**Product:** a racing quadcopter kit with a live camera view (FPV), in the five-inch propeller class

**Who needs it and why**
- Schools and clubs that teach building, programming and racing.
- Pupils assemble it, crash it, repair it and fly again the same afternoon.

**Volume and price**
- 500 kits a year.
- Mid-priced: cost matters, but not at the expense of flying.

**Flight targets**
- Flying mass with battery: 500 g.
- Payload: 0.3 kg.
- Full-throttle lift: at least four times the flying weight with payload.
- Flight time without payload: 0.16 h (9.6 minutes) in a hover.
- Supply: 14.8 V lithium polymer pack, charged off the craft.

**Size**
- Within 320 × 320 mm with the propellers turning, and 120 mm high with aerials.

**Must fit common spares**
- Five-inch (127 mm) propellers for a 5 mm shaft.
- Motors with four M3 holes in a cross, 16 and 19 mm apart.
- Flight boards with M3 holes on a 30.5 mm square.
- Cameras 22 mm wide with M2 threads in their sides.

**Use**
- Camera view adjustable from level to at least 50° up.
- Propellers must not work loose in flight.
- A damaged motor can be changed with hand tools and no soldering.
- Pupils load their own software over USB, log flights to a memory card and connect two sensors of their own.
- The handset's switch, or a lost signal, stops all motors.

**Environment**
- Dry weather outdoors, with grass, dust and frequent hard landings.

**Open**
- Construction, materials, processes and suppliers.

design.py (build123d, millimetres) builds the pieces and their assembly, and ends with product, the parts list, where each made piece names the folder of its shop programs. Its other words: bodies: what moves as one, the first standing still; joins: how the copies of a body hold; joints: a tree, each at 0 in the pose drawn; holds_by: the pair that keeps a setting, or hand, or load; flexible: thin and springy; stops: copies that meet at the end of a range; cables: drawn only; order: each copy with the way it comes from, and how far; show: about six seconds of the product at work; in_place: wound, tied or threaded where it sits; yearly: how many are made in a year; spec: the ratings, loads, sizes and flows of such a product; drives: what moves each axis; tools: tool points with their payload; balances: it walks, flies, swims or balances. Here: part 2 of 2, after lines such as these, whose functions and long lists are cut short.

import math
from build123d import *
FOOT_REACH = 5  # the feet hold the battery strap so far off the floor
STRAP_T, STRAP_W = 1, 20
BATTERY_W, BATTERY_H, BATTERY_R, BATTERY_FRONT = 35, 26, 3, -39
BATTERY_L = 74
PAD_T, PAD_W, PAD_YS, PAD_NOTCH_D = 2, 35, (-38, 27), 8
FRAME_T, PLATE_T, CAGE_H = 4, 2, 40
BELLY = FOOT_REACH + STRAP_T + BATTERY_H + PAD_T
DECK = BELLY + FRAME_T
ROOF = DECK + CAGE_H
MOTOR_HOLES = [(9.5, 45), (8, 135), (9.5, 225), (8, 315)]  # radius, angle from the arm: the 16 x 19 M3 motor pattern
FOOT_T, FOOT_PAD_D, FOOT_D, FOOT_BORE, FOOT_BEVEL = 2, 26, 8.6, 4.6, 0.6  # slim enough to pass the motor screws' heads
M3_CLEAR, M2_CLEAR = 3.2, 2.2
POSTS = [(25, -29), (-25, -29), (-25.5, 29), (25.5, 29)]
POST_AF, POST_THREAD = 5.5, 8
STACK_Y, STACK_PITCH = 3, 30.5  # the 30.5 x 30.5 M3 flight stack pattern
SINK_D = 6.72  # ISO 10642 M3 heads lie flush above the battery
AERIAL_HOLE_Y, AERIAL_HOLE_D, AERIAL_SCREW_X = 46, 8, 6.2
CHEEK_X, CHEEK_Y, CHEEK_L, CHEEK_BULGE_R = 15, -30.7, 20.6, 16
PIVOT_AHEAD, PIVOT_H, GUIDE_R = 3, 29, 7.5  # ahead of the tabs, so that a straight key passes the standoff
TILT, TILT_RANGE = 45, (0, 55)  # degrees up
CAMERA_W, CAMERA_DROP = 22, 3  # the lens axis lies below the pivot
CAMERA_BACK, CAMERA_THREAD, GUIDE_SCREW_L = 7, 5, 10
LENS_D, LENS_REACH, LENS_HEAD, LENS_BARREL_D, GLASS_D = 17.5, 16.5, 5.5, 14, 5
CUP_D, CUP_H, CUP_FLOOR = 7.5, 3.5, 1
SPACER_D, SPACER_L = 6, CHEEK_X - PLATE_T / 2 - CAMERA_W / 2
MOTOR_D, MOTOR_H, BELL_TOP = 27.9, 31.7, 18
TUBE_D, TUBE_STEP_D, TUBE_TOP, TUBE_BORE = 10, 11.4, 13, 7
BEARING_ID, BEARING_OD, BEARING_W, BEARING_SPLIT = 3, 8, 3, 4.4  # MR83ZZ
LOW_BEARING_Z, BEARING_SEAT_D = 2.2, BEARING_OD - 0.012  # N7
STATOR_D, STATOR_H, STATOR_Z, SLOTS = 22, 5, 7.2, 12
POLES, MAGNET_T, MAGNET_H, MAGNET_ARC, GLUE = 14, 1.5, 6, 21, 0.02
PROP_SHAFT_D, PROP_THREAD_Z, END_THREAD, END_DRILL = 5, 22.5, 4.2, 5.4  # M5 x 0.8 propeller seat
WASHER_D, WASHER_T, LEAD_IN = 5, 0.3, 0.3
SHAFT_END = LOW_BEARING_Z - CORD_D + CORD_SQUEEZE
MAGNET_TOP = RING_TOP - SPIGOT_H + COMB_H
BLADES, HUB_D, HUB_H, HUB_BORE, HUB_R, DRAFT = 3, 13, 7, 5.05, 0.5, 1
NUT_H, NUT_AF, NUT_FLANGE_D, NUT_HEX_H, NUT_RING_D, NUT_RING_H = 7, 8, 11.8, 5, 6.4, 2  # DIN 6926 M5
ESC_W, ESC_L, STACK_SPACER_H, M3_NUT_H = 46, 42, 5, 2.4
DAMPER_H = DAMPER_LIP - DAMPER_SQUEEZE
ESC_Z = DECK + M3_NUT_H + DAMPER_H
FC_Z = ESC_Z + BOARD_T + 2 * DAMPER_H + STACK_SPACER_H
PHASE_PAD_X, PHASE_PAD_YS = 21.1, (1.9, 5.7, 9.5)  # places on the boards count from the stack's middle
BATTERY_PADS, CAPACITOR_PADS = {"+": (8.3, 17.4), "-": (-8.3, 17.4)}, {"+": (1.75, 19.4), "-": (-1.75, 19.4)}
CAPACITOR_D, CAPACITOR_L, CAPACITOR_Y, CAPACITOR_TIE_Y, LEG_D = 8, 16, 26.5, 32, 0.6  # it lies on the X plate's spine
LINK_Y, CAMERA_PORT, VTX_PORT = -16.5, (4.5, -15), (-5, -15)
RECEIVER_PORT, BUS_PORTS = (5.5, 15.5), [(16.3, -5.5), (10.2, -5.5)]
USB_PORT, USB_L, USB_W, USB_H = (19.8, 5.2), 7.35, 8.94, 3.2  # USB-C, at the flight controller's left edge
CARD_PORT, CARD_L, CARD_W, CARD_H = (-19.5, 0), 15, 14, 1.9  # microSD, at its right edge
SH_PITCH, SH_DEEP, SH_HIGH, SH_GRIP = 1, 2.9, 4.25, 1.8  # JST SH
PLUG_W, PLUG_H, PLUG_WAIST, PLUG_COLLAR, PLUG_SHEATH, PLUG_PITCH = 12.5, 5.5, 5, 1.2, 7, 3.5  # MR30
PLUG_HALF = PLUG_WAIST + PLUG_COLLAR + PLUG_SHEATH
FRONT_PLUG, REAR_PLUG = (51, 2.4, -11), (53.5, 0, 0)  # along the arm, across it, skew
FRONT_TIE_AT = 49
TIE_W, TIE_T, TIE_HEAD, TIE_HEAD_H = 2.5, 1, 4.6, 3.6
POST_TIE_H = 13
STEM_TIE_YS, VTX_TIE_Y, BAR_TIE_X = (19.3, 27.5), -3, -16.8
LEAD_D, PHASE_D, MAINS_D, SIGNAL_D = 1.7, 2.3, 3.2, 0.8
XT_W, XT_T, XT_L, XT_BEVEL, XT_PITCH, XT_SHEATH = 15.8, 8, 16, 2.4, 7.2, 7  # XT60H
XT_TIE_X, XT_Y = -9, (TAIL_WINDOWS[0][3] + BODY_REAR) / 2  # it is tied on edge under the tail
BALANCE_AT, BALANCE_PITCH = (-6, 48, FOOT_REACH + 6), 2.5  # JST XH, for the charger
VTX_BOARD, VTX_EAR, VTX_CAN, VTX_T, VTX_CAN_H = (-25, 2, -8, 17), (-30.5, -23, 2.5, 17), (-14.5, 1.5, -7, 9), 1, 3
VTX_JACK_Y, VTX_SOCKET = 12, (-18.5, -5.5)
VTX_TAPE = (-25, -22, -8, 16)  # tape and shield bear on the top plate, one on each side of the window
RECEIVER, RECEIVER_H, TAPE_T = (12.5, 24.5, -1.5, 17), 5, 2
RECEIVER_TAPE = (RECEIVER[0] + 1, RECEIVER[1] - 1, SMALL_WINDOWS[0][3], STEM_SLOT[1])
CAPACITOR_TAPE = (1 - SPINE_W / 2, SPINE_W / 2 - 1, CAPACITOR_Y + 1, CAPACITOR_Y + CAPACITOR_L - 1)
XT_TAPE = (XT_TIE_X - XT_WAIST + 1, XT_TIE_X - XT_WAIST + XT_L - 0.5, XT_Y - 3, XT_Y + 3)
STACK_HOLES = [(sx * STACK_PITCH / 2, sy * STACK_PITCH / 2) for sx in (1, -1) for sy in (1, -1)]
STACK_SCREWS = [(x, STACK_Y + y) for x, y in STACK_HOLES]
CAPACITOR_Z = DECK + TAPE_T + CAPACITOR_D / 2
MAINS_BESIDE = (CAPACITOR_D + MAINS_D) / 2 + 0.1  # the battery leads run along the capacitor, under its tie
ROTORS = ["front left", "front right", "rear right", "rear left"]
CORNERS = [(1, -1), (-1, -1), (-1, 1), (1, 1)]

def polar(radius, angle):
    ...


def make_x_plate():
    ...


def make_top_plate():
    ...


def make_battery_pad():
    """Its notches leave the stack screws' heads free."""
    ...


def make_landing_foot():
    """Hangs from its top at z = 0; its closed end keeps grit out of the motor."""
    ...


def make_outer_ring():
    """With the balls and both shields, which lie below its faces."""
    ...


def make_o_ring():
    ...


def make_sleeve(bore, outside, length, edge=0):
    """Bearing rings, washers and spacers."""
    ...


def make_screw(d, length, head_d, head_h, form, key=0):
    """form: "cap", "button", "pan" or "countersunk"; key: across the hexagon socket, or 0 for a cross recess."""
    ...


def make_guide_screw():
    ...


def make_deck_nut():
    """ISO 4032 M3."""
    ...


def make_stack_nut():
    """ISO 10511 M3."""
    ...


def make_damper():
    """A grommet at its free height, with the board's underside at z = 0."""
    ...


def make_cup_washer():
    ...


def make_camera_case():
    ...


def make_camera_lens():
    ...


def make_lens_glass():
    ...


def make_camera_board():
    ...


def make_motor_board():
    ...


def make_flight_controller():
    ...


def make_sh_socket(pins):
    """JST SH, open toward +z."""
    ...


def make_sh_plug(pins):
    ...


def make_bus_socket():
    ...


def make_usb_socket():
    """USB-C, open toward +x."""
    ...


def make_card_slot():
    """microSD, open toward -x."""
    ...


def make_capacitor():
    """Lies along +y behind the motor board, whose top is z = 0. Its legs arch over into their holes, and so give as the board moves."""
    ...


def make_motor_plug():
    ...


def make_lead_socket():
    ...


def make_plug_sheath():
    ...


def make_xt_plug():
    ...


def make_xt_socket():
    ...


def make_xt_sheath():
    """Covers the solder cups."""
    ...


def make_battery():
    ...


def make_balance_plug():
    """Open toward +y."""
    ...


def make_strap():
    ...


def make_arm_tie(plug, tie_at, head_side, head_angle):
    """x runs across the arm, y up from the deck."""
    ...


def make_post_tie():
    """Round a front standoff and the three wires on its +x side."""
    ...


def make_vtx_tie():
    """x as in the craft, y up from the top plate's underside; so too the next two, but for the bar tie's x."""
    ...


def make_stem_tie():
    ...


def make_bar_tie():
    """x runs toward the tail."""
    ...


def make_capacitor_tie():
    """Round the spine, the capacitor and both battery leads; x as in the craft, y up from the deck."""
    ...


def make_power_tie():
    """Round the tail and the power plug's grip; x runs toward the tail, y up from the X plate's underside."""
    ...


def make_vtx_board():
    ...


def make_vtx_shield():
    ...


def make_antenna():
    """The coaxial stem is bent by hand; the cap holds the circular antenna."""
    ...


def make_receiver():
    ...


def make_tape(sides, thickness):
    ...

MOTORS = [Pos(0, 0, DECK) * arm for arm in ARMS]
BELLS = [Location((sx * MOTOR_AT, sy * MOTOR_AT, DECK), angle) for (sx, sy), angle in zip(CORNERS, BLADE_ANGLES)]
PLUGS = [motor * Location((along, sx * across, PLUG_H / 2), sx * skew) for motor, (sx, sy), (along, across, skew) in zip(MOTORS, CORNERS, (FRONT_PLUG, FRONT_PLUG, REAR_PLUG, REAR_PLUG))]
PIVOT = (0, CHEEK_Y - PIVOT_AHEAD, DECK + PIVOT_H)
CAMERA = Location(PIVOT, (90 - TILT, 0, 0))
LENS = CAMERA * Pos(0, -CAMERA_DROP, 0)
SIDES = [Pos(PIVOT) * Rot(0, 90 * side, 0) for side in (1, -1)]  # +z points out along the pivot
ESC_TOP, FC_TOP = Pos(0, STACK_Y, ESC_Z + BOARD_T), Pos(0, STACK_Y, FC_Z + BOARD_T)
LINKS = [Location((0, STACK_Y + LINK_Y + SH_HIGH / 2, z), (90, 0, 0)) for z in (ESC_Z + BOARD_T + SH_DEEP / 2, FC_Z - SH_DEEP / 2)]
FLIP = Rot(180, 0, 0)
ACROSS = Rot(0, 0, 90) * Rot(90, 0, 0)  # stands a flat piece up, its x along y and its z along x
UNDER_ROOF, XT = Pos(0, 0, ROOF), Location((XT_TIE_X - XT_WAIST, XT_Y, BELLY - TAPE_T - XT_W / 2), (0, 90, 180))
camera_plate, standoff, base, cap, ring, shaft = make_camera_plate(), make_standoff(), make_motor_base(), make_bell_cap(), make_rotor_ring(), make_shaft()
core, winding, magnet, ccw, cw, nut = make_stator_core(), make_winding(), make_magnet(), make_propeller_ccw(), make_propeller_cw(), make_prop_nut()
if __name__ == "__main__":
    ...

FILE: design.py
    outer_ring, inner_ring, o_ring = make_outer_ring(), make_sleeve(BEARING_ID, BEARING_SPLIT, BEARING_W, 0.15), make_o_ring()
    washer, nut_ring = make_sleeve(M2_CLEAR, WASHER_D, WASHER_T), make_sleeve(PROP_SHAFT_D, NUT_RING_D, NUT_RING_H - 0.1)
    damper, spacer, camera_spacer, cup = make_damper(), make_sleeve(M3_CLEAR, SPACER_D, STACK_SPACER_H), make_sleeve(M2_CLEAR, SPACER_D, SPACER_L), make_cup_washer()
    motor_screw, pivot_screw, landing_foot = make_screw(3, 10, 5.5, 3, "cap", 2.5), make_screw(2, 10, 3.8, 2, "cap", 1.5), make_landing_foot()
    top_screw, foot_screw = (make_screw(3, length, 5.7, 1.65, "button", 2) for length in (8, 10))
    stack_screw = make_screw(3, 25, SINK_D, 1.86, "countersunk", 2)
    end_screw, deck_nut, stack_nut, guide_screw = make_screw(2, 4, 4, 1.6, "pan"), make_deck_nut(), make_stack_nut(), make_guide_screw()
    motor_plug, lead_socket, sheath, bus_socket, link_socket, link_plug = make_motor_plug(), make_lead_socket(), make_plug_sheath(), make_bus_socket(), make_sh_socket(8), make_sh_plug(8)
    rear_tie, post_tie, stem_tie = make_arm_tie(REAR_PLUG, REAR_PLUG[0], -1, 130), make_post_tie(), make_stem_tie()
    seats, nut_z, xt_sheath = (LOW_BEARING_Z, TUBE_TOP - BEARING_W), BELL_TOP + HUB_H, make_xt_sheath()
    poles = [Location((0, 0, MAGNET_TOP - MAGNET_H), k * 360 / POLES - MAGNET_ARC / 2) for k in range(POLES)]
    assembly = Compound(children=[
        Pos(0, 0, BELLY) * make_x_plate(),  # X plate-1
        UNDER_ROOF * make_top_plate(),  # Top plate-1
        *[Pos(side * CHEEK_X - PLATE_T / 2, CHEEK_Y, DECK) * ACROSS * camera_plate for side in (1, -1)],  # Camera plate
        *[Location((x, y, DECK), 90) * standoff for x, y in POSTS],  # Standoff
        *[Pos(x, y, ROOF + PLATE_T) * top_screw for x, y in POSTS],  # Top screw
        *[Pos(x, y, BELLY) * FLIP * foot_screw for x, y in POSTS],  # Foot screw
        *[motor * base for motor in MOTORS],  # Motor base
        *[motor * Pos(0, 0, -FRAME_T) * landing_foot for motor in MOTORS],  # Landing foot
        *[motor * Pos(*polar(*hole), -FRAME_T - FOOT_T) * FLIP * motor_screw for motor in MOTORS for hole in MOTOR_HOLES],  # Motor screw
        *[motor * Pos(0, 0, STATOR_Z) * core for motor in MOTORS],  # Stator core
        *[motor * Pos(0, 0, STATOR_Z) * winding for motor in MOTORS],  # Stator winding
        *[motor * Pos(0, 0, z) * outer_ring for motor in MOTORS for z in seats],  # Bearing outer ring
        *[bell * Pos(0, 0, z) * inner_ring for bell in BELLS for z in seats],  # Bearing inner ring
        *[bell * cap for bell in BELLS],  # Bell cap
        *[bell * ring for bell in BELLS],  # Rotor ring
        *[bell * pole * magnet for bell in BELLS for pole in poles[0::2]],  # North magnet
        *[bell * pole * magnet for bell in BELLS for pole in poles[1::2]],  # South magnet
        *[bell * shaft for bell in BELLS[0::2]],  # Shaft RH
        *[bell * shaft for bell in BELLS[1::2]],  # Shaft LH
        *[bell * Pos(0, 0, (SHAFT_END + LOW_BEARING_Z) / 2) * o_ring for bell in BELLS],  # Shaft O-ring
        *[bell * Pos(0, 0, SHAFT_END - WASHER_T) * washer for bell in BELLS],  # Shaft washer
        *[bell * Pos(0, 0, SHAFT_END - WASHER_T) * FLIP * end_screw for bell in BELLS],  # Shaft screw
        *[bell * Pos(0, 0, BELL_TOP) * ccw for bell in BELLS[0::2]],  # Propeller CCW
        *[bell * Pos(0, 0, BELL_TOP) * cw for bell in BELLS[1::2]],  # Propeller CW
        *[bell * Pos(0, 0, nut_z) * nut for bell in BELLS[0::2]],  # Silver nut
        *[bell * Pos(0, 0, nut_z) * nut for bell in BELLS[1::2]],  # Black nut
        *[bell * Pos(0, 0, nut_z + NUT_H - NUT_RING_H) * nut_ring for bell in BELLS[0::2]],  # Silver nut insert
        *[bell * Pos(0, 0, nut_z + NUT_H - NUT_RING_H) * nut_ring for bell in BELLS[1::2]],  # Black nut insert
        *[Pos(x, y, BELLY) * FLIP * stack_screw for x, y in STACK_SCREWS],  # Stack screw
        *[Pos(x, y, DECK) * deck_nut for x, y in STACK_SCREWS],  # Deck nut
        *[Pos(x, y, z) * damper for z in (ESC_Z, FC_Z) for x, y in STACK_SCREWS],  # Damper
        Pos(0, STACK_Y, ESC_Z) * make_motor_board(),  # Motor board-1
        *[ESC_TOP * Pos(x, y, DAMPER_H) * spacer for x, y in STACK_HOLES],  # Stack spacer
        Pos(0, STACK_Y, FC_Z) * make_flight_controller(),  # Flight controller-1
        *[FC_TOP * Pos(x, y, DAMPER_H) * stack_nut for x, y in STACK_HOLES],  # Stack nut
        ESC_TOP * make_capacitor(),  # Capacitor-1
        Pos(0, 0, DECK + TAPE_T) * make_tape(CAPACITOR_TAPE, TAPE_T),  # Capacitor tape-1
        Location((0, CAPACITOR_TIE_Y, DECK), (90, 0, 0)) * make_capacitor_tie(),  # Capacitor tie-1
        *[link * link_socket for link in LINKS],  # Link socket
        *[link * link_plug for link in LINKS],  # Link plug
        *[FC_TOP * Pos(*port) * bus_socket for port in BUS_PORTS],  # Bus socket
        FC_TOP * Pos(*CAMERA_PORT) * make_sh_socket(3),  # Camera socket-1
        FC_TOP * Pos(*CAMERA_PORT) * make_sh_plug(3),  # Camera plug-1
        FC_TOP * Pos(*VTX_PORT) * make_sh_socket(4),  # Transmitter socket-1
        FC_TOP * Pos(*VTX_PORT) * make_sh_plug(4),  # Transmitter plug-1
        FC_TOP * Pos(*RECEIVER_PORT) * make_sh_socket(6),  # Receiver socket-1
        FC_TOP * Pos(*RECEIVER_PORT) * make_sh_plug(6),  # Receiver plug-1
        FC_TOP * Pos(*USB_PORT) * make_usb_socket(),  # USB socket-1
        FC_TOP * Pos(*CARD_PORT) * make_card_slot(),  # Card slot-1
        *[plug * motor_plug for plug in PLUGS],  # Motor plug
        *[plug * Rot(0, 0, 180) * sheath for plug in PLUGS],  # Motor plug sheath
        *[plug * lead_socket for plug in PLUGS],  # Phase socket
        *[plug * sheath for plug in PLUGS],  # Phase socket sheath
        MOTORS[0] * Pos(FRONT_TIE_AT, 0) * ACROSS * make_arm_tie(FRONT_PLUG, FRONT_TIE_AT, -1, 150),  # Left arm tie-1
        MOTORS[1] * Pos(FRONT_TIE_AT, 0) * Rot(0, 0, 180) * ACROSS * make_arm_tie(FRONT_PLUG, FRONT_TIE_AT, 1, 35),  # Right arm tie-1
        *[motor * Pos(REAR_PLUG[0], 0) * Rot(0, 0, turn) * ACROSS * rear_tie for motor, turn in zip(MOTORS[2:], (180, 0))],  # Rear arm tie
        *[Location((x, y, DECK + POST_TIE_H), turn) * post_tie for (x, y), turn in zip(POSTS, (0, 180))],  # Standoff tie
        CAMERA * make_camera_case(),  # Camera case-1
        LENS * make_camera_lens(),  # Camera lens-1
        LENS * Pos(0, 0, LENS_REACH - 1.5) * make_lens_glass(),  # Camera glass-1
        LENS * Pos(0, 0, -CAMERA_BACK) * make_camera_board(),  # Camera module-1
        *[side * Pos(0, 0, CAMERA_W / 2) * camera_spacer for side in SIDES],  # Camera spacer
        *[side * Pos(0, 0, CHEEK_X + PLATE_T / 2) * cup for side in SIDES],  # Cup washer
        *[side * Pos(0, 0, CHEEK_X + PLATE_T / 2 + CUP_FLOOR) * pivot_screw for side in SIDES],  # Pivot screw
        *[CAMERA * Pos(0, -GUIDE_R) * Rot(0, 90 * side, 0) * Pos(0, 0, CAMERA_W / 2 - CAMERA_THREAD + GUIDE_SCREW_L) * guide_screw for side in (1, -1)],  # Guide screw
        UNDER_ROOF * make_vtx_board(),  # Video transmitter-1
        UNDER_ROOF * make_vtx_shield(),  # Transmitter shield-1
        Pos(0, 0, 0) * make_antenna(),  # Video antenna-1
        UNDER_ROOF * make_tape(VTX_TAPE, VTX_CAN_H),  # Transmitter tape-1
        UNDER_ROOF * make_tape(RECEIVER_TAPE, TAPE_T),  # Receiver tape-1
        UNDER_ROOF * make_receiver(),  # Receiver-1
        Location((0, VTX_TIE_Y, ROOF), (90, 0, 0)) * make_vtx_tie(),  # Transmitter tie-1
        *[Location((0, y, ROOF), (90, 0, 0)) * stem_tie for y in STEM_TIE_YS],  # Antenna tie
        Pos(BAR_TIE_X, 0, ROOF) * ACROSS * make_bar_tie(),  # Lead tie-1
        Pos(0, 0, BELLY - PAD_T) * make_battery_pad(),  # Battery pad-1
        Pos(0, BATTERY_FRONT, FOOT_REACH + STRAP_T) * make_battery(),  # Battery-1
        Pos(0, STACK_Y, 0) * make_strap(),  # Battery strap-1
        Pos(0, 0, BELLY) * make_tape(XT_TAPE, TAPE_T),  # Power plug tape-1
        XT * make_xt_plug(),  # Power plug-1
        XT * Pos(0, 0, XT_L) * xt_sheath,  # Power plug sheath-1
        Pos(XT_TIE_X, 0, BELLY) * ACROSS * make_power_tie(),  # Power plug tie-1
        XT * make_xt_socket(),  # Battery socket-1
        XT * Pos(0, 0, -XT_L / 2 - XT_SHEATH) * xt_sheath,  # Battery socket sheath-1
        Pos(BALANCE_AT) * make_balance_plug(),  # Balance plug-1
    ])


# ================================================================ Wiring
# Supply rails
#   14.8 V, 7 A in a hover, 100 A for 2 s: battery > XT60 > two 14 AWG leads > motor board, with 470 uF and a surge diode across its pads
#   3 phases a motor, 25 A peak: motor board's bridges of 1.6 milliohm MOSFETs > 18 AWG wires > MR30 > the motor's 20 AWG leads
#   9 V, 0.1 A: a regulator on the motor board > the four gate drivers; the MOSFETs' gates bear 20 V
#   14.8 V, 1 A: motor board > 1.5 A fuse > link harness > flight controller > video transmitter
#   5 V, 1 A: flight controller's step-down converter > camera, receiver and both bus sockets
#   4.6 V, 0.3 A: that converter or USB, each through its own diode > the flight controller's 3.3 V regulator
#   3.3 V, 0.3 A: a step-down converter on the motor board, a linear regulator on the flight controller > processors, gyroscope, compass, barometer and card
# Signals: receiver > serial line > flight controller > four throttle lines in the link harness; current and telemetry come back in it.
#   Camera > video > flight controller > transmitter > antenna. Speed is read from each motor's idle phase, so there are no encoders or brakes.
# The flight controller and all four motor processors read the pack's current, and hold it to 100 A, and after 2 s to 60 A; the pack is charged off the craft, through the balance plug.
# The motor currents upset the compass on the flight controller; for heading in flight, a second one, not yet drawn, must be wired to its I2C pads.
# Stop: the handset's disarm switch or a lost signal shuts all gate drivers; the XT60 cuts the battery.
WIRE_COLOURS = {"red": "#e02a26", "blue": "#3a78e6", "black": "#161618", "yellow": "#e6be28", "white": "#eeeeee", "grey": "#a8acb4"}


def at(place, *point):
    return (place * Pos(*point)).position


def wire(d, colour, *corners, first="frame"):
    """A wire that runs smoothly inside these corners, from the first to the last."""
    corners = [Vector(c) for c in corners]
    legs = list(zip(corners, corners[1:]))
    knots = [corners[0], *[(a + b) / 2 for a, b in legs[1:-1]], corners[-1]]
    return {"d": d, "finish": f"{WIRE_COLOURS[colour]} plastic", "through": [[first if k == 0 else "frame", list(p), list((b - a).normalized())] for k, (p, (a, b)) in enumerate(zip(knots, legs))]}


def motor_leads(k):
    cup = PLUG_WAIST + PLUG_COLLAR + 3
    for way in (-1, 0, 1):
        y = way * (LEAD_D + 0.1)
        hump = ((3.5, 6.5, 4.5), (7, 10.5, 14))[k == 1][way + 1]  # spare length stands up in a loop
        yield wire(LEAD_D, "black", at(MOTORS[k], 7.5, y, 4.4), at(MOTORS[k], 11, y, 4.0), at(MOTORS[k], 17, y, 1.0), at(MOTORS[k], 23, y, 1.0), at(MOTORS[k], 29, y * 1.3, hump),
                   at(PLUGS[k], -PLUG_HALF - 3, way * PLUG_PITCH, 0), at(PLUGS[k], -PLUG_HALF + 2, way * PLUG_PITCH, 0), at(PLUGS[k], -cup, way * PLUG_PITCH, 0))


def phase_wires(k):
    sx, sy = CORNERS[k]
    beside, tie = POSTS[0][0] + (POST_AF + PHASE_D) / 2 + 0.05, DECK - FOOT_REACH + POST_TIE_H  # the runs' heights count from the battery strap's underside
    tied_at = lambda n: [(beside, POSTS[0][1] + n * PHASE_D, tie + way * TIE_W) for way in (-1, 1)]
    if sy < 0:  # up the front standoff under its tie, and down to the board beneath the USB plug's way
        runs = [("red", 1, 1, [(19.5, -37.5, 38.5), (22.5, -35.5, 41.5), (27.5, -34, 40), (29, -30.5, 40), *tied_at(0), (31, -21.5, 55), (31.5, -10, 46), (31, -4, 42.5)]),
                ("blue", 0, 0, [(23.5, -34, 38), (28, -33.5, 37), (31.5, -33, 40), *tied_at(-1), (29, -27, 54.5), (27.5, -15, 54), (26, -10, 45), (25, -0.5, 44)]),
                ("black", -1, 2, [(27, -32, 34), (31, -30.5, 35), (30.5, -26.5, 38), *tied_at(1), (27.5, -21.5, 50.5), (28, -16.5, 43), (25.5, -9.5, 41.5)])]
    else:  # round the outside of the rear standoff
        runs = [("blue", 1, 2, [(14.5, 40.5, 37.5), (15.5, 39, 46), (31.5, 36, 46), (28.5, 23, 46), (22.5, 17, 45.5)]),
                ("red", 0, 1, [(17, 37.5, 38), (19.5, 36.5, 43.5), (32, 36, 42.5), (33, 22, 41.5), (32, 8, 41.5)]),
                ("black", -1, 0, [(19.5, 34.5, 38.5), (22.5, 34, 41), (30.5, 33.5, 40), (29, 19, 43), (27, 5.5, 44.5)])]
    for colour, pin, pad, run in runs:
        y = pin * PLUG_PITCH * sx * -sy
        yield wire(PHASE_D, colour, at(PLUGS[k], PLUG_WAIST + PLUG_COLLAR + 3, y, 0), at(PLUGS[k], PLUG_HALF - 2, y, 0), at(PLUGS[k], PLUG_HALF + 2, y, 0), *[(sx * x, y, z + FOOT_REACH) for x, y, z in run],
                   at(ESC_TOP, sx * (PHASE_PAD_X + 0.5), sy * PHASE_PAD_YS[pad], 2.5), at(ESC_TOP, sx * PHASE_PAD_X, sy * PHASE_PAD_YS[pad], 0))


def battery_leads():
    """Under the capacitor's tie and round the tail to the plug, in a loop that is too short to reach a propeller."""
    runs = [("+", "red", 1, [(5, 44, 45), (1, 58, 43), (4, 54, 29), (9, 47, 22.7)]), ("-", "black", -1, [(-5.5, 45, 39), (-4, 62, 36), (1, 57, 22), (9, 47, 15.5)])]
    for pole, colour, side, run in runs:
        x, y = BATTERY_PADS[pole]
        pin, beside = XT * Pos(side * XT_PITCH / 2, 0, 0), side * MAINS_BESIDE
        yield wire(MAINS_D, colour, at(ESC_TOP, x, y, 0), at(ESC_TOP, x, y + 2, 4.5), (beside, CAPACITOR_TIE_Y - 3, CAPACITOR_Z), (beside, CAPACITOR_TIE_Y + 3, CAPACITOR_Z), *[(a, b, c + FOOT_REACH) for a, b, c in run],
                   at(pin, 0, 0, XT_L + XT_SHEATH + 3), at(pin, 0, 0, XT_L + XT_SHEATH - 3), at(pin, 0, 0, XT_L + 3))
        x, rear, z, mouth = -BATTERY_W / 4, BATTERY_FRONT + BATTERY_L - 0.4, FOOT_REACH + BATTERY_H / 2 + side * MAINS_D * 0.6, -XT_L / 2 - XT_SHEATH
        yield wire(MAINS_D, colour, (x, rear, z), (x - 3, rear + 3, z), (x - 18, rear + 2, z), at(pin, 0, 11, mouth - 9), at(pin, 0, 0, mouth - 10), at(pin, 0, 0, mouth + 2), at(pin, 0, 0, -XT_L / 2 - 3))


def balance_leads():
    for n, colour in enumerate(("red", "black", "black", "black", "black")):
        x, rear = BALANCE_AT[0] + (n - 2) * BALANCE_PITCH, BATTERY_FRONT + BATTERY_L - 0.4
        root = (x + BALANCE_AT[0]) / 2
        yield wire(1.2, colour, (root, rear, BALANCE_AT[2]), (root, rear + 3, BALANCE_AT[2]), (x, BALANCE_AT[1] - 6, BALANCE_AT[2]), (x, *BALANCE_AT[1:]))


def harnesses():
    mouth, pitch = SH_HIGH + SH_GRIP, SH_PITCH
    for n, colour in enumerate(("red", "black", "black", "black", "black", "black", "black", "black")):
        x = (n - 3.5) * pitch
        yield wire(SIGNAL_D, colour, at(LINKS[0], x, 0, mouth), at(LINKS[0], x, 0, mouth + 3), (x, -21.5, DECK + 1), (x, -29, DECK + 1), (x, -27, DECK + 7), at(LINKS[1], x, 0, mouth + 4.5), at(LINKS[1], x, 0, mouth))
    for n, colour in enumerate(("yellow", "black", "red")):
        x, port = (n - 1) * pitch, FC_TOP * Pos(*CAMERA_PORT)
        yield wire(SIGNAL_D, colour, at(LENS, x, CAMERA_DROP + SH_HIGH / 2, -CAMERA_BACK - 2.2), at(LENS, x, CAMERA_DROP + 11, -CAMERA_BACK - 2.2), at(port, x, 0, mouth + 16), at(port, x, 0, mouth), first="camera")
    for n, colour in enumerate(("red", "black", "yellow", "white")):
        x, port, socket = (n - 1.5) * pitch, FC_TOP * Pos(*VTX_PORT), UNDER_ROOF * Pos(*VTX_SOCKET, -VTX_CAN_H + 1.3)
        yield wire(SIGNAL_D, colour, at(socket, x, -SH_HIGH / 2, 0), at(socket, x, -10, 0), at(socket, x + 5, -11 - n, -7 + n / 2), at(port, x, 0, mouth + 7), at(port, x, 0, mouth))
    for n, colour in enumerate(("red", "black", "yellow", "yellow")):
        x, port, end = (n - 2.5) * pitch, FC_TOP * Pos(*RECEIVER_PORT), UNDER_ROOF * Pos((RECEIVER[0] + RECEIVER[1]) / 2, RECEIVER[2], -TAPE_T - RECEIVER_H / 2)
        yield wire(SIGNAL_D, colour, at(end, x, 0, 0), at(end, x, -6, 0), at(end, x - 3, -6, -8), at(port, x, 0, mouth + 7), at(port, x, 0, mouth))
    x, z = RECEIVER[0] + 2.5, ROOF - TAPE_T - RECEIVER_H / 2 - 0.5
    yield wire(1.1, "grey", (x, RECEIVER[3], z), (x, 28, z - 1), (1, 38, z), (-0.4, AERIAL_HOLE_Y, ROOF + 1), (0.5, 53, ROOF + 5), (3.3, 73, ROOF + 15))


def copies(name, *numbers):
    return [f"{name}-{n}" for n in numbers]


def rotor(k):
    """The names of the copies that make up motor k, from 0."""
    n, pair, hand = k + 1, k // 2 + 1, k % 2
    nut = ("Silver", "Black")[hand] + " nut"
    return dict(base=f"Motor base-{n}", core=f"Stator core-{n}", winding=f"Stator winding-{n}", cap=f"Bell cap-{n}", ring=f"Rotor ring-{n}", washer=f"Shaft washer-{n}", screw=f"Shaft screw-{n}",
                outer=copies("Bearing outer ring", 2 * k + 1, 2 * k + 2), inner=copies("Bearing inner ring", 2 * k + 1, 2 * k + 2), o_ring=f"Shaft O-ring-{n}",
                magnets=[f"{pole} magnet-{j + 1}" for pole in ("North", "South") for j in range(k * POLES // 2, n * POLES // 2)],
                shaft=f"Shaft {('RH', 'LH')[hand]}-{pair}", propeller=f"Propeller {('CCW', 'CW')[hand]}-{pair}", nut=f"{nut}-{pair}", insert=f"{nut} insert-{pair}")


def put(names, way, travel):
    return {"put": [names] if isinstance(names, str) else names, "from": list(way), "travel": travel}


def tied(*names):
    return {"put": list(names), "in_place": "tied"}


def motor_steps(name, m):
    return [{"group": f"{name} bell", "steps": [{"put": [m["cap"]]}, put(m["shaft"], BELOW, 22), put(m["ring"], BELOW, 14),
                                                put(m["magnets"][:POLES // 2], BELOW, 14), put(m["magnets"][POLES // 2:], BELOW, 14)]},  # then it is balanced with putty
            {"group": f"{name} motor", "steps": [{"put": [m["base"]]}, put([m["outer"][0], m["inner"][0]], BELOW, 8), put([m["outer"][1], m["inner"][1]], ABOVE, 6), put([m["core"], m["winding"]], ABOVE, 10),
                                                 put(f"@{name} bell", ABOVE, 15), put(m["o_ring"], BELOW, 5), put(m["washer"], BELOW, 5), put(m["screw"], BELOW, 8)]},
            put(f"@{name} motor", ABOVE, 10)]


def plug_steps(k):
    n, ahead = k + 1, at(PLUGS[k], 1, 0, 0) - at(PLUGS[k], 0, 0, 0)
    return [{"group": f"plug {n}", "steps": [{"put": [f"Motor plug-{n}", f"Motor plug sheath-{n}"]}, put([f"Phase socket-{n}", f"Phase socket sheath-{n}"], ahead, 12)]}, put(f"@plug {n}", ABOVE, 10)]


def tapped(d, pitch, start, end):
    return {"male": False, "d": d, "pitch": pitch, "from": list(start), "to": list(end)}


ABOVE, BELOW, AHEAD, FOUR = (0, 0, 1), (0, 0, -1), (0, -1, 0), (1, 2, 3, 4)
PARTS = [rotor(k) for k in range(4)]
CAMERA_PARTS = ["Camera case-1", "Camera lens-1", "Camera glass-1", "Camera module-1"]
ARM_TIES = ["Left arm tie-1", "Right arm tie-1", "Rear arm tie-1", "Rear arm tie-2"]
TAPED = {"Receiver": ("Top plate-1", "Receiver-1"), "Transmitter": ("Top plate-1", "Video transmitter-1"), **{name: ("X plate-1", f"{name}-1") for name in ("Capacitor", "Power plug")}}
TOP_SOCKETS = ["Camera socket-1", "Transmitter socket-1", "Receiver socket-1", "Bus socket-1", "Bus socket-2", "USB socket-1", "Card slot-1"]
SHEET = {"material": "carbon fibre laminate", "finish": "#1d1e21 plastic"}  # plies in four directions, edges sealed

STATOR_UNIT, BEARING_UNIT = "wound brushless motor stator 2205, 12 slots, 2300 rpm/V, 14.8 V 25 A", "ball bearing MR83ZZ 3x8x3"
CAMERA_UNIT, VTX_UNIT = "FPV camera 1200 TVL, 22 mm, 5 V 0.5 W", "video transmitter module 5.8 GHz 200 mW, 7-24 V 2 W"
RH_NUT, LH_NUT = "flanged nylon-insert lock nut M5 DIN 6926", "flanged nylon-insert lock nut M5 DIN 6926, left-hand"
MR30_MALE, MR30_FEMALE = "MR30-M three-pin plug with sheath, 30 A", "MR30-F three-pin socket with sheath, 30 A"
XT_MALE, XT_FEMALE = "XT60H-M plug with sheath, 60 A", "XT60H-F socket with sheath, 60 A"
NUT_THREAD = [tapped(PROP_SHAFT_D, 0.8, (0, 0, 0), (0, 0, NUT_H - NUT_RING_H))]  # left-hand in the black nuts
CREAM, YELLOW, GREY = "#eee6d2 plastic", "#f2b414 plastic", "#45484e plastic"
NO_LOAD_SPEED = 2300 * 14.8 * 6  # degrees a second; with its propeller a motor reaches its peak torque at about 26,000 rpm


def nylon(name, finish="black plastic", **more):
    return {"bought": name, "material": "PA6", "finish": finish, **more}


product = {
    "name": "Racing quadcopter",
    "yearly": 500,
    "pieces": {
        "X plate": {"folder": "x_plate", **SHEET},
        "Top plate": {"folder": "top_plate", **SHEET},
        "Camera plate": {"folder": "camera_plate", **SHEET},
        "Standoff": {"folder": "standoff", "material": "aluminium 6061-T6", "finish": "#1a1a1c anodised"},
        "Motor base": {"folder": "motor_base", "material": "aluminium 6061-T6", "finish": "#d8202e anodised"},
        "Bell cap": {"folder": "bell_cap", "material": "aluminium 7075-T6", "finish": "#141416 anodised"},
        "Rotor ring": {"folder": "rotor_ring", "material": "steel C45", "finish": "blackened steel"},
        "Shaft RH": {"folder": "shaft_rh", "material": "alloy steel 42CrMo4", "finish": "blackened steel"},
        "Shaft LH": {"folder": "shaft_lh", "material": "alloy steel 42CrMo4", "finish": "blackened steel"},
        "Propeller CCW": {"folder": "propeller_ccw", "material": "PC", "finish": "#86807a plastic"},  # both hands are translucent smoke grey
        "Propeller CW": {"folder": "propeller_cw", "material": "PC", "finish": "#86807a plastic"},
        "Motor board": {"folder": "motor_board", "material": "FR4", "finish": "black plastic"},
        "Flight controller": {"folder": "flight_controller", "material": "FR4", "finish": "#1f7a58 plastic"},
        "Battery pad": {"folder": "battery_pad", "material": "rubber", "finish": "light grey rubber"},
        "Landing foot": {"folder": "landing_foot", "material": "PA6", "finish": "black plastic"},
        "Top screw": {"bought": "ISO7380 M3x8", "finish": "stainless steel"},
        "Foot screw": {"bought": "ISO7380 M3x10", "finish": "stainless steel"},
        "Stack screw": {"bought": "ISO10642 M3x25", "finish": "stainless steel"},
        "Motor screw": {"bought": "ISO4762 M3x10", "finish": "stainless steel"},  # with thread locker, as are the top, foot, stack and shaft screws
        "Pivot screw": {"bought": "ISO4762 M2x10 with nylon locking patch", "finish": "stainless steel"},  # locked in the case, it turns with the camera
        "Guide screw": {"bought": "ISO4026 M2x10 with nylon locking patch", "finish": "blackened steel"},  # a stud, run home in the case
        "Shaft screw": {"bought": "ISO7045 M2x4"},
        "Deck nut": {"bought": "ISO4032 M3"},  # clamps its stack screw to the X plate
        "Stack nut": {"bought": "ISO10511 M3", "finish": "blackened steel"},  # run down until one turn of thread shows, which squeezes the dampers by an eighth
        "Stator core": {"bought": STATOR_UNIT, "material": "electrical steel M270-35A", "finish": "dark grey paint", "grams": 5.5},
        "Stator winding": {"bought": STATOR_UNIT, "material": "copper", "finish": "copper", "grams": 5.5},
        **{f"{pole} magnet": {"bought": f"neodymium arc magnet N52SH for a 2205 motor rotor, {pole.lower()} pole inward", "finish": "nickel", "grams": 0.3} for pole in ("North", "South")},
        "Bearing outer ring": {"bought": BEARING_UNIT, "finish": "steel", "grams": 0.45},
        "Bearing inner ring": {"bought": BEARING_UNIT, "finish": "steel", "grams": 0.15},
        "Shaft O-ring": {"bought": "ORING 3x1", "material": "rubber NBR", "finish": "black rubber"},
        "Shaft washer": {"bought": "ISO7089 M2", "material": "brass C260", "finish": "brass"},
        "Silver nut": {"bought": RH_NUT, "material": "aluminium 6061-T6", "finish": "aluminium", "threads": NUT_THREAD},
        "Black nut": {"bought": LH_NUT, "material": "aluminium 6061-T6", "finish": "#141416 anodised", "threads": NUT_THREAD},
        "Silver nut insert": nylon(RH_NUT, "white plastic"),
        "Black nut insert": nylon(LH_NUT, "#aab4c4 plastic"),
        "Damper": {"bought": "silicone damping grommet M3 x 5 for a 4 mm hole", "material": "silicone", "finish": "black rubber"},
        "Stack spacer": nylon("nylon spacer 3.2 x 6 x 5"),
        "Capacitor": {"bought": "electrolytic capacitor 470 uF 25 V, low ESR, 8 x 16", "finish": "black plastic", "grams": 1.5},
        "Link socket": nylon("JST SM08B-SRSS-TB socket", CREAM),
        "Link plug": nylon("JST SHR-08V-S plug", "white plastic"),
        "Bus socket": nylon("Molex 5267-03A socket", CREAM),
        "Camera socket": nylon("JST BM03B-SRSS-TB socket", CREAM),
        "Camera plug": nylon("JST SHR-03V-S plug", "white plastic"),
        "Transmitter socket": nylon("JST BM04B-SRSS-TB socket", CREAM),
        "Transmitter plug": nylon("JST SHR-04V-S plug", "white plastic"),
        "Receiver socket": nylon("JST BM06B-SRSS-TB socket", CREAM),
        "Receiver plug": nylon("JST SHR-06V-S plug", CREAM),
        "USB socket": {"bought": "USB-C socket, 16 pins, surface-mounted", "finish": "nickel", "grams": 0.8},
        "Card slot": {"bought": "microSD card socket, push-push", "finish": "nickel", "grams": 0.8},
        "Motor plug": nylon(MR30_MALE, YELLOW, grams=1.2),
        "Motor plug sheath": nylon(MR30_MALE, GREY),
        "Phase socket": nylon(MR30_FEMALE, YELLOW, grams=1.2),
        "Phase socket sheath": nylon(MR30_FEMALE, GREY),
        "Power plug": nylon(XT_MALE, YELLOW, grams=3.4),
        "Power plug sheath": nylon(XT_MALE, GREY),
        "Battery socket": nylon(XT_FEMALE, YELLOW, grams=3.4),
        "Battery socket sheath": nylon(XT_FEMALE, GREY),
        "Balance plug": nylon("JST XHP-5 plug", "white plastic"),
        **{name: nylon(f"cable tie {TIE_W} x 100 ({name.lower()})", flexible=True)
           for name in ("Left arm tie", "Right arm tie", "Rear arm tie", "Standoff tie", "Transmitter tie", "Antenna tie", "Lead tie", "Capacitor tie", "Power plug tie")},
        "Camera case": {"bought": CAMERA_UNIT, "material": "ABS", "finish": "#141416 plastic", "grams": 4,
                        "threads": [tapped(2, 0.4, (side * CAMERA_W / 2, y, 0), (side * (CAMERA_W / 2 - CAMERA_THREAD), y, 0)) for side in (1, -1) for y in (0, -GUIDE_R)]},
        "Camera lens": {"bought": CAMERA_UNIT, "material": "ABS", "finish": "#18191b plastic", "grams": 5.5},
        "Camera glass": {"bought": CAMERA_UNIT, "material": "glass", "finish": "clear", "grams": 0.1},
        "Camera module": {"bought": CAMERA_UNIT, "material": "FR4", "finish": "#1f7a58 plastic", "grams": 2},
        "Camera spacer": nylon("nylon spacer 2.2 x 6 x 3"),
        "Cup washer": nylon("nylon cup washer M2, 7.5 x 3.5", "white plastic"),
        "Video transmitter": {"bought": VTX_UNIT, "material": "FR4", "finish": "#4a2a55 plastic", "grams": 4.5},
        "Transmitter shield": {"bought": VTX_UNIT, "finish": "nickel", "grams": 2},
        "Video antenna": {"bought": "circular antenna 5.8 GHz with MMCX plug", "material": "ABS", "finish": "#101216 plastic", "grams": 6},
        "Receiver": {"bought": "radio receiver module 2.4 GHz, sleeved, 5 V 0.2 W", "finish": "#2c4a7c plastic", "grams": 2},
        **{f"{name} tape": {"bought": f"double-sided foam tape, {thickness} mm ({name.lower()})", "material": "foam", "finish": "black rubber"}
           for name, thickness in (("Receiver", TAPE_T), ("Transmitter", VTX_CAN_H), ("Capacitor", TAPE_T), ("Power plug", TAPE_T))},
        "Battery": {"bought": "lithium polymer battery pack 4S 14.8 V 1100 mAh 95C", "finish": "#26282b plastic", "grams": 135},  # a racing pack: it has no fuse or protection circuit
        "Battery strap": {"bought": "hook-and-loop battery strap 20 x 200", "material": "fabric", "finish": "black fabric", "flexible": True, "grams": 4},
    },
    "bodies": {
        "frame": ["X plate-1"],
        **{f"{name} rotor": [m["cap"], m["ring"], m["shaft"], m["o_ring"], m["washer"], m["screw"], m["propeller"], m["nut"], m["insert"], *m["inner"], *m["magnets"]] for name, m in zip(ROTORS, PARTS)},
        "camera": CAMERA_PARTS + copies("Pivot screw", 1, 2) + copies("Guide screw", 1, 2),
    },
    "joins": [
        *[join for m in PARTS for join in (
            [m["core"], m["base"], "glue"], [m["shaft"], m["cap"], "press"], [m["insert"], m["nut"], "crimp"],
            [m["ring"], m["cap"], "press"],  # with retaining compound; the magnets' epoxy bonds the two as well
            *[[ring, m["base"], "press"] for ring in m["outer"]],  # bearings go in with retaining compound
            *[[ring, m["shaft"], "press"] for ring in m["inner"]],  # a close sliding fit: the balls locate these rings
            *[[magnet, seat, "glue"] for magnet in m["magnets"] for seat in (m["ring"], m["cap"])])],
        *[[f"Motor plug-{n}", f"Phase socket-{n}", "press"] for n in FOUR],  # every mated plug, the antenna's too, is held by its sprung contacts or a detent and pulls out by hand
        *[[tie, held, "tie"] for n, tie in zip(FOUR, ARM_TIES) for held in ("X plate-1", f"Motor plug-{n}")],
        *[[f"Standoff tie-{n}", f"Standoff-{n}", "tie"] for n in (1, 2)],
        *[[tie, "Top plate-1", "tie"] for tie in ("Transmitter tie-1", "Antenna tie-1", "Antenna tie-2", "Lead tie-1")],
        ["Transmitter tie-1", "Video transmitter-1", "tie"], *[[f"Antenna tie-{n}", "Video antenna-1", "tie"] for n in (1, 2)], ["Video antenna-1", "Video transmitter-1", "press"],
        *[[f"{name} tape-1", stuck, "glue"] for name, pair in TAPED.items() for stuck in pair],  # tape and pad are self-adhesive
        *[[f"{name} tie-1", held, "tie"] for name in ("Capacitor", "Power plug") for held in (f"{name}-1", "X plate-1")],
        ["Battery pad-1", "X plate-1", "glue"], ["Battery strap-1", "X plate-1", "tie"], ["Battery strap-1", "Battery-1", "tie"],  # the strap closes on its hooks and loops
        ["Capacitor-1", "Motor board-1", "solder"], ["Link socket-1", "Motor board-1", "solder"], *[[socket, "Flight controller-1", "solder"] for socket in ("Link socket-2", *TOP_SOCKETS)],
        *[[f"{name} plug-{n}", f"{name} socket-{n}", "press"] for name, n in (("Link", 1), ("Link", 2), ("Camera", 1), ("Transmitter", 1), ("Receiver", 1))],
        ["Power plug-1", "Battery socket-1", "press"],
    ],
    "joints": [
        *[{"name": name, "type": "hinge", "on": "frame", "moves": f"{name} rotor", "at": list(at(bell, 0, 0, TUBE_TOP)), "axis": [0, 0, 1]} for name, bell in zip(ROTORS, BELLS)],
        {"name": "camera tilt", "type": "hinge", "on": "frame", "moves": "camera", "at": list(PIVOT), "axis": [-1, 0, 0], "range": [end - TILT for end in TILT_RANGE], "holds_by": ["Camera case-1", "Camera spacer-1"]},
    ],
    "stops": [{"joint": "camera tilt", "at": end - TILT, "between": ["Guide screw-1", "Camera plate-1"]} for end in TILT_RANGE],
    "drives": [{"joint": name, "by": [m["core"], m["magnets"][0]], "rated": 0.05, "peak": 0.1, "speed": NO_LOAD_SPEED, "brake": False} for name, m in zip(ROTORS, PARTS)],
    "tools": [{"on": "X plate-1", "at": [0, 0, BELLY], "payload_kg": 0.3}],
    "balances": True,
    "cables": [*[lead for k in range(4) for lead in (*motor_leads(k), *phase_wires(k))], *battery_leads(), *balance_leads(), *harnesses()],
    "order": [
        {"put": ["X plate-1"]},
        put(copies("Standoff", *FOUR), ABOVE, 10), put(copies("Foot screw", *FOUR), BELOW, 12),
        *[step for name, m in zip(ROTORS, PARTS) for step in motor_steps(name, m)], put(copies("Landing foot", *FOUR), BELOW, 10), put(copies("Motor screw", *range(1, 17)), BELOW, 12),
        put(copies("Stack screw", *FOUR), BELOW, 27), put(copies("Deck nut", *FOUR), ABOVE, 23), put("Capacitor tape-1", ABOVE, 5),
        {"group": "motor board", "steps": [{"put": ["Motor board-1"]}, put(["Link socket-1", "Capacitor-1"], ABOVE, 10), put(copies("Damper", *FOUR), ABOVE, 6), put("Link plug-1", AHEAD, 6)]},
        put("@motor board", ABOVE, 45), tied("Capacitor tie-1"),
        put("Power plug tape-1", BELOW, 5), put(["Power plug-1", "Power plug sheath-1"], BELOW, 10), tied("Power plug tie-1"), put(copies("Stack spacer", *FOUR), ABOVE, 16),
        {"group": "flight controller", "steps": [{"put": ["Flight controller-1"]}, put(TOP_SOCKETS, ABOVE, 8), put("Link socket-2", BELOW, 5), put(copies("Damper", 5, 6, 7, 8), ABOVE, 6)]},
        put("@flight controller", ABOVE, 35), put(copies("Stack nut", *FOUR), ABOVE, 8), put("Link plug-2", AHEAD, 6),
        *[step for k in range(4) for step in plug_steps(k)], tied(*ARM_TIES, "Standoff tie-1", "Standoff tie-2"),
        {"group": "camera", "steps": [{"put": CAMERA_PARTS}, *[put(f"{name}-{n}", (side, 0, 0), 12) for n, side in ((1, 1), (2, -1)) for name in ("Guide screw", "Camera spacer", "Camera plate", "Cup washer", "Pivot screw")]]},
        put("@camera", ABOVE, 48), put(["Camera plug-1", "Transmitter plug-1", "Receiver plug-1"], ABOVE, 6),
        {"group": "roof", "steps": [{"put": ["Top plate-1"]}, tied("Lead tie-1"), put("Transmitter tape-1", BELOW, 6), put(["Video transmitter-1", "Transmitter shield-1"], BELOW, 8), tied("Transmitter tie-1"),
                                    {"put": ["Video antenna-1"], "path": [[3, 0, 0], [0, 0, -45]]}, tied("Antenna tie-1", "Antenna tie-2"), put("Receiver tape-1", BELOW, 6), put("Receiver-1", BELOW, 8)]},
        put("@roof", ABOVE, 15), put(copies("Top screw", *FOUR), ABOVE, 10),
        put("Battery pad-1", BELOW, 5), put("Battery-1", BELOW, 10), put("Balance plug-1", BELOW, 10), {"put": ["Battery strap-1"], "in_place": "threaded"},  # the balance plug comes on the pack's leads
        *[put(names, ABOVE, 16) for m in PARTS for names in (m["propeller"], [m["nut"], m["insert"]])],
        put(["Battery socket-1", "Battery socket sheath-1"], (-1, 0, 0), 10),  # it comes on the pack's leads, and is mated last, but for the trial without propellers
    ],
    "show": [
        {"move": {"camera tilt": -30}, "seconds": 1},
        {"move": {name: 360 * way for name, way in zip(ROTORS, (1, -1, 1, -1))}, "seconds": 1.2},
        {"move": {"camera tilt": 0, **{name: 2880 * way for name, way in zip(ROTORS, (1, -1, 1, -1))}}, "seconds": 3.8, "steady": True},
    ],
    "spec": {
        "grams": 500, "volts": 14.8, "run_hours": 0.16,
        "mates": [["X plate-1", f"holes {STACK_PITCH}"]],
        "loads": [{"on": m["base"], "newtons": 10, "way": [0, 0, 1]} for m in PARTS],  # a rotor's greatest thrust
    },
}
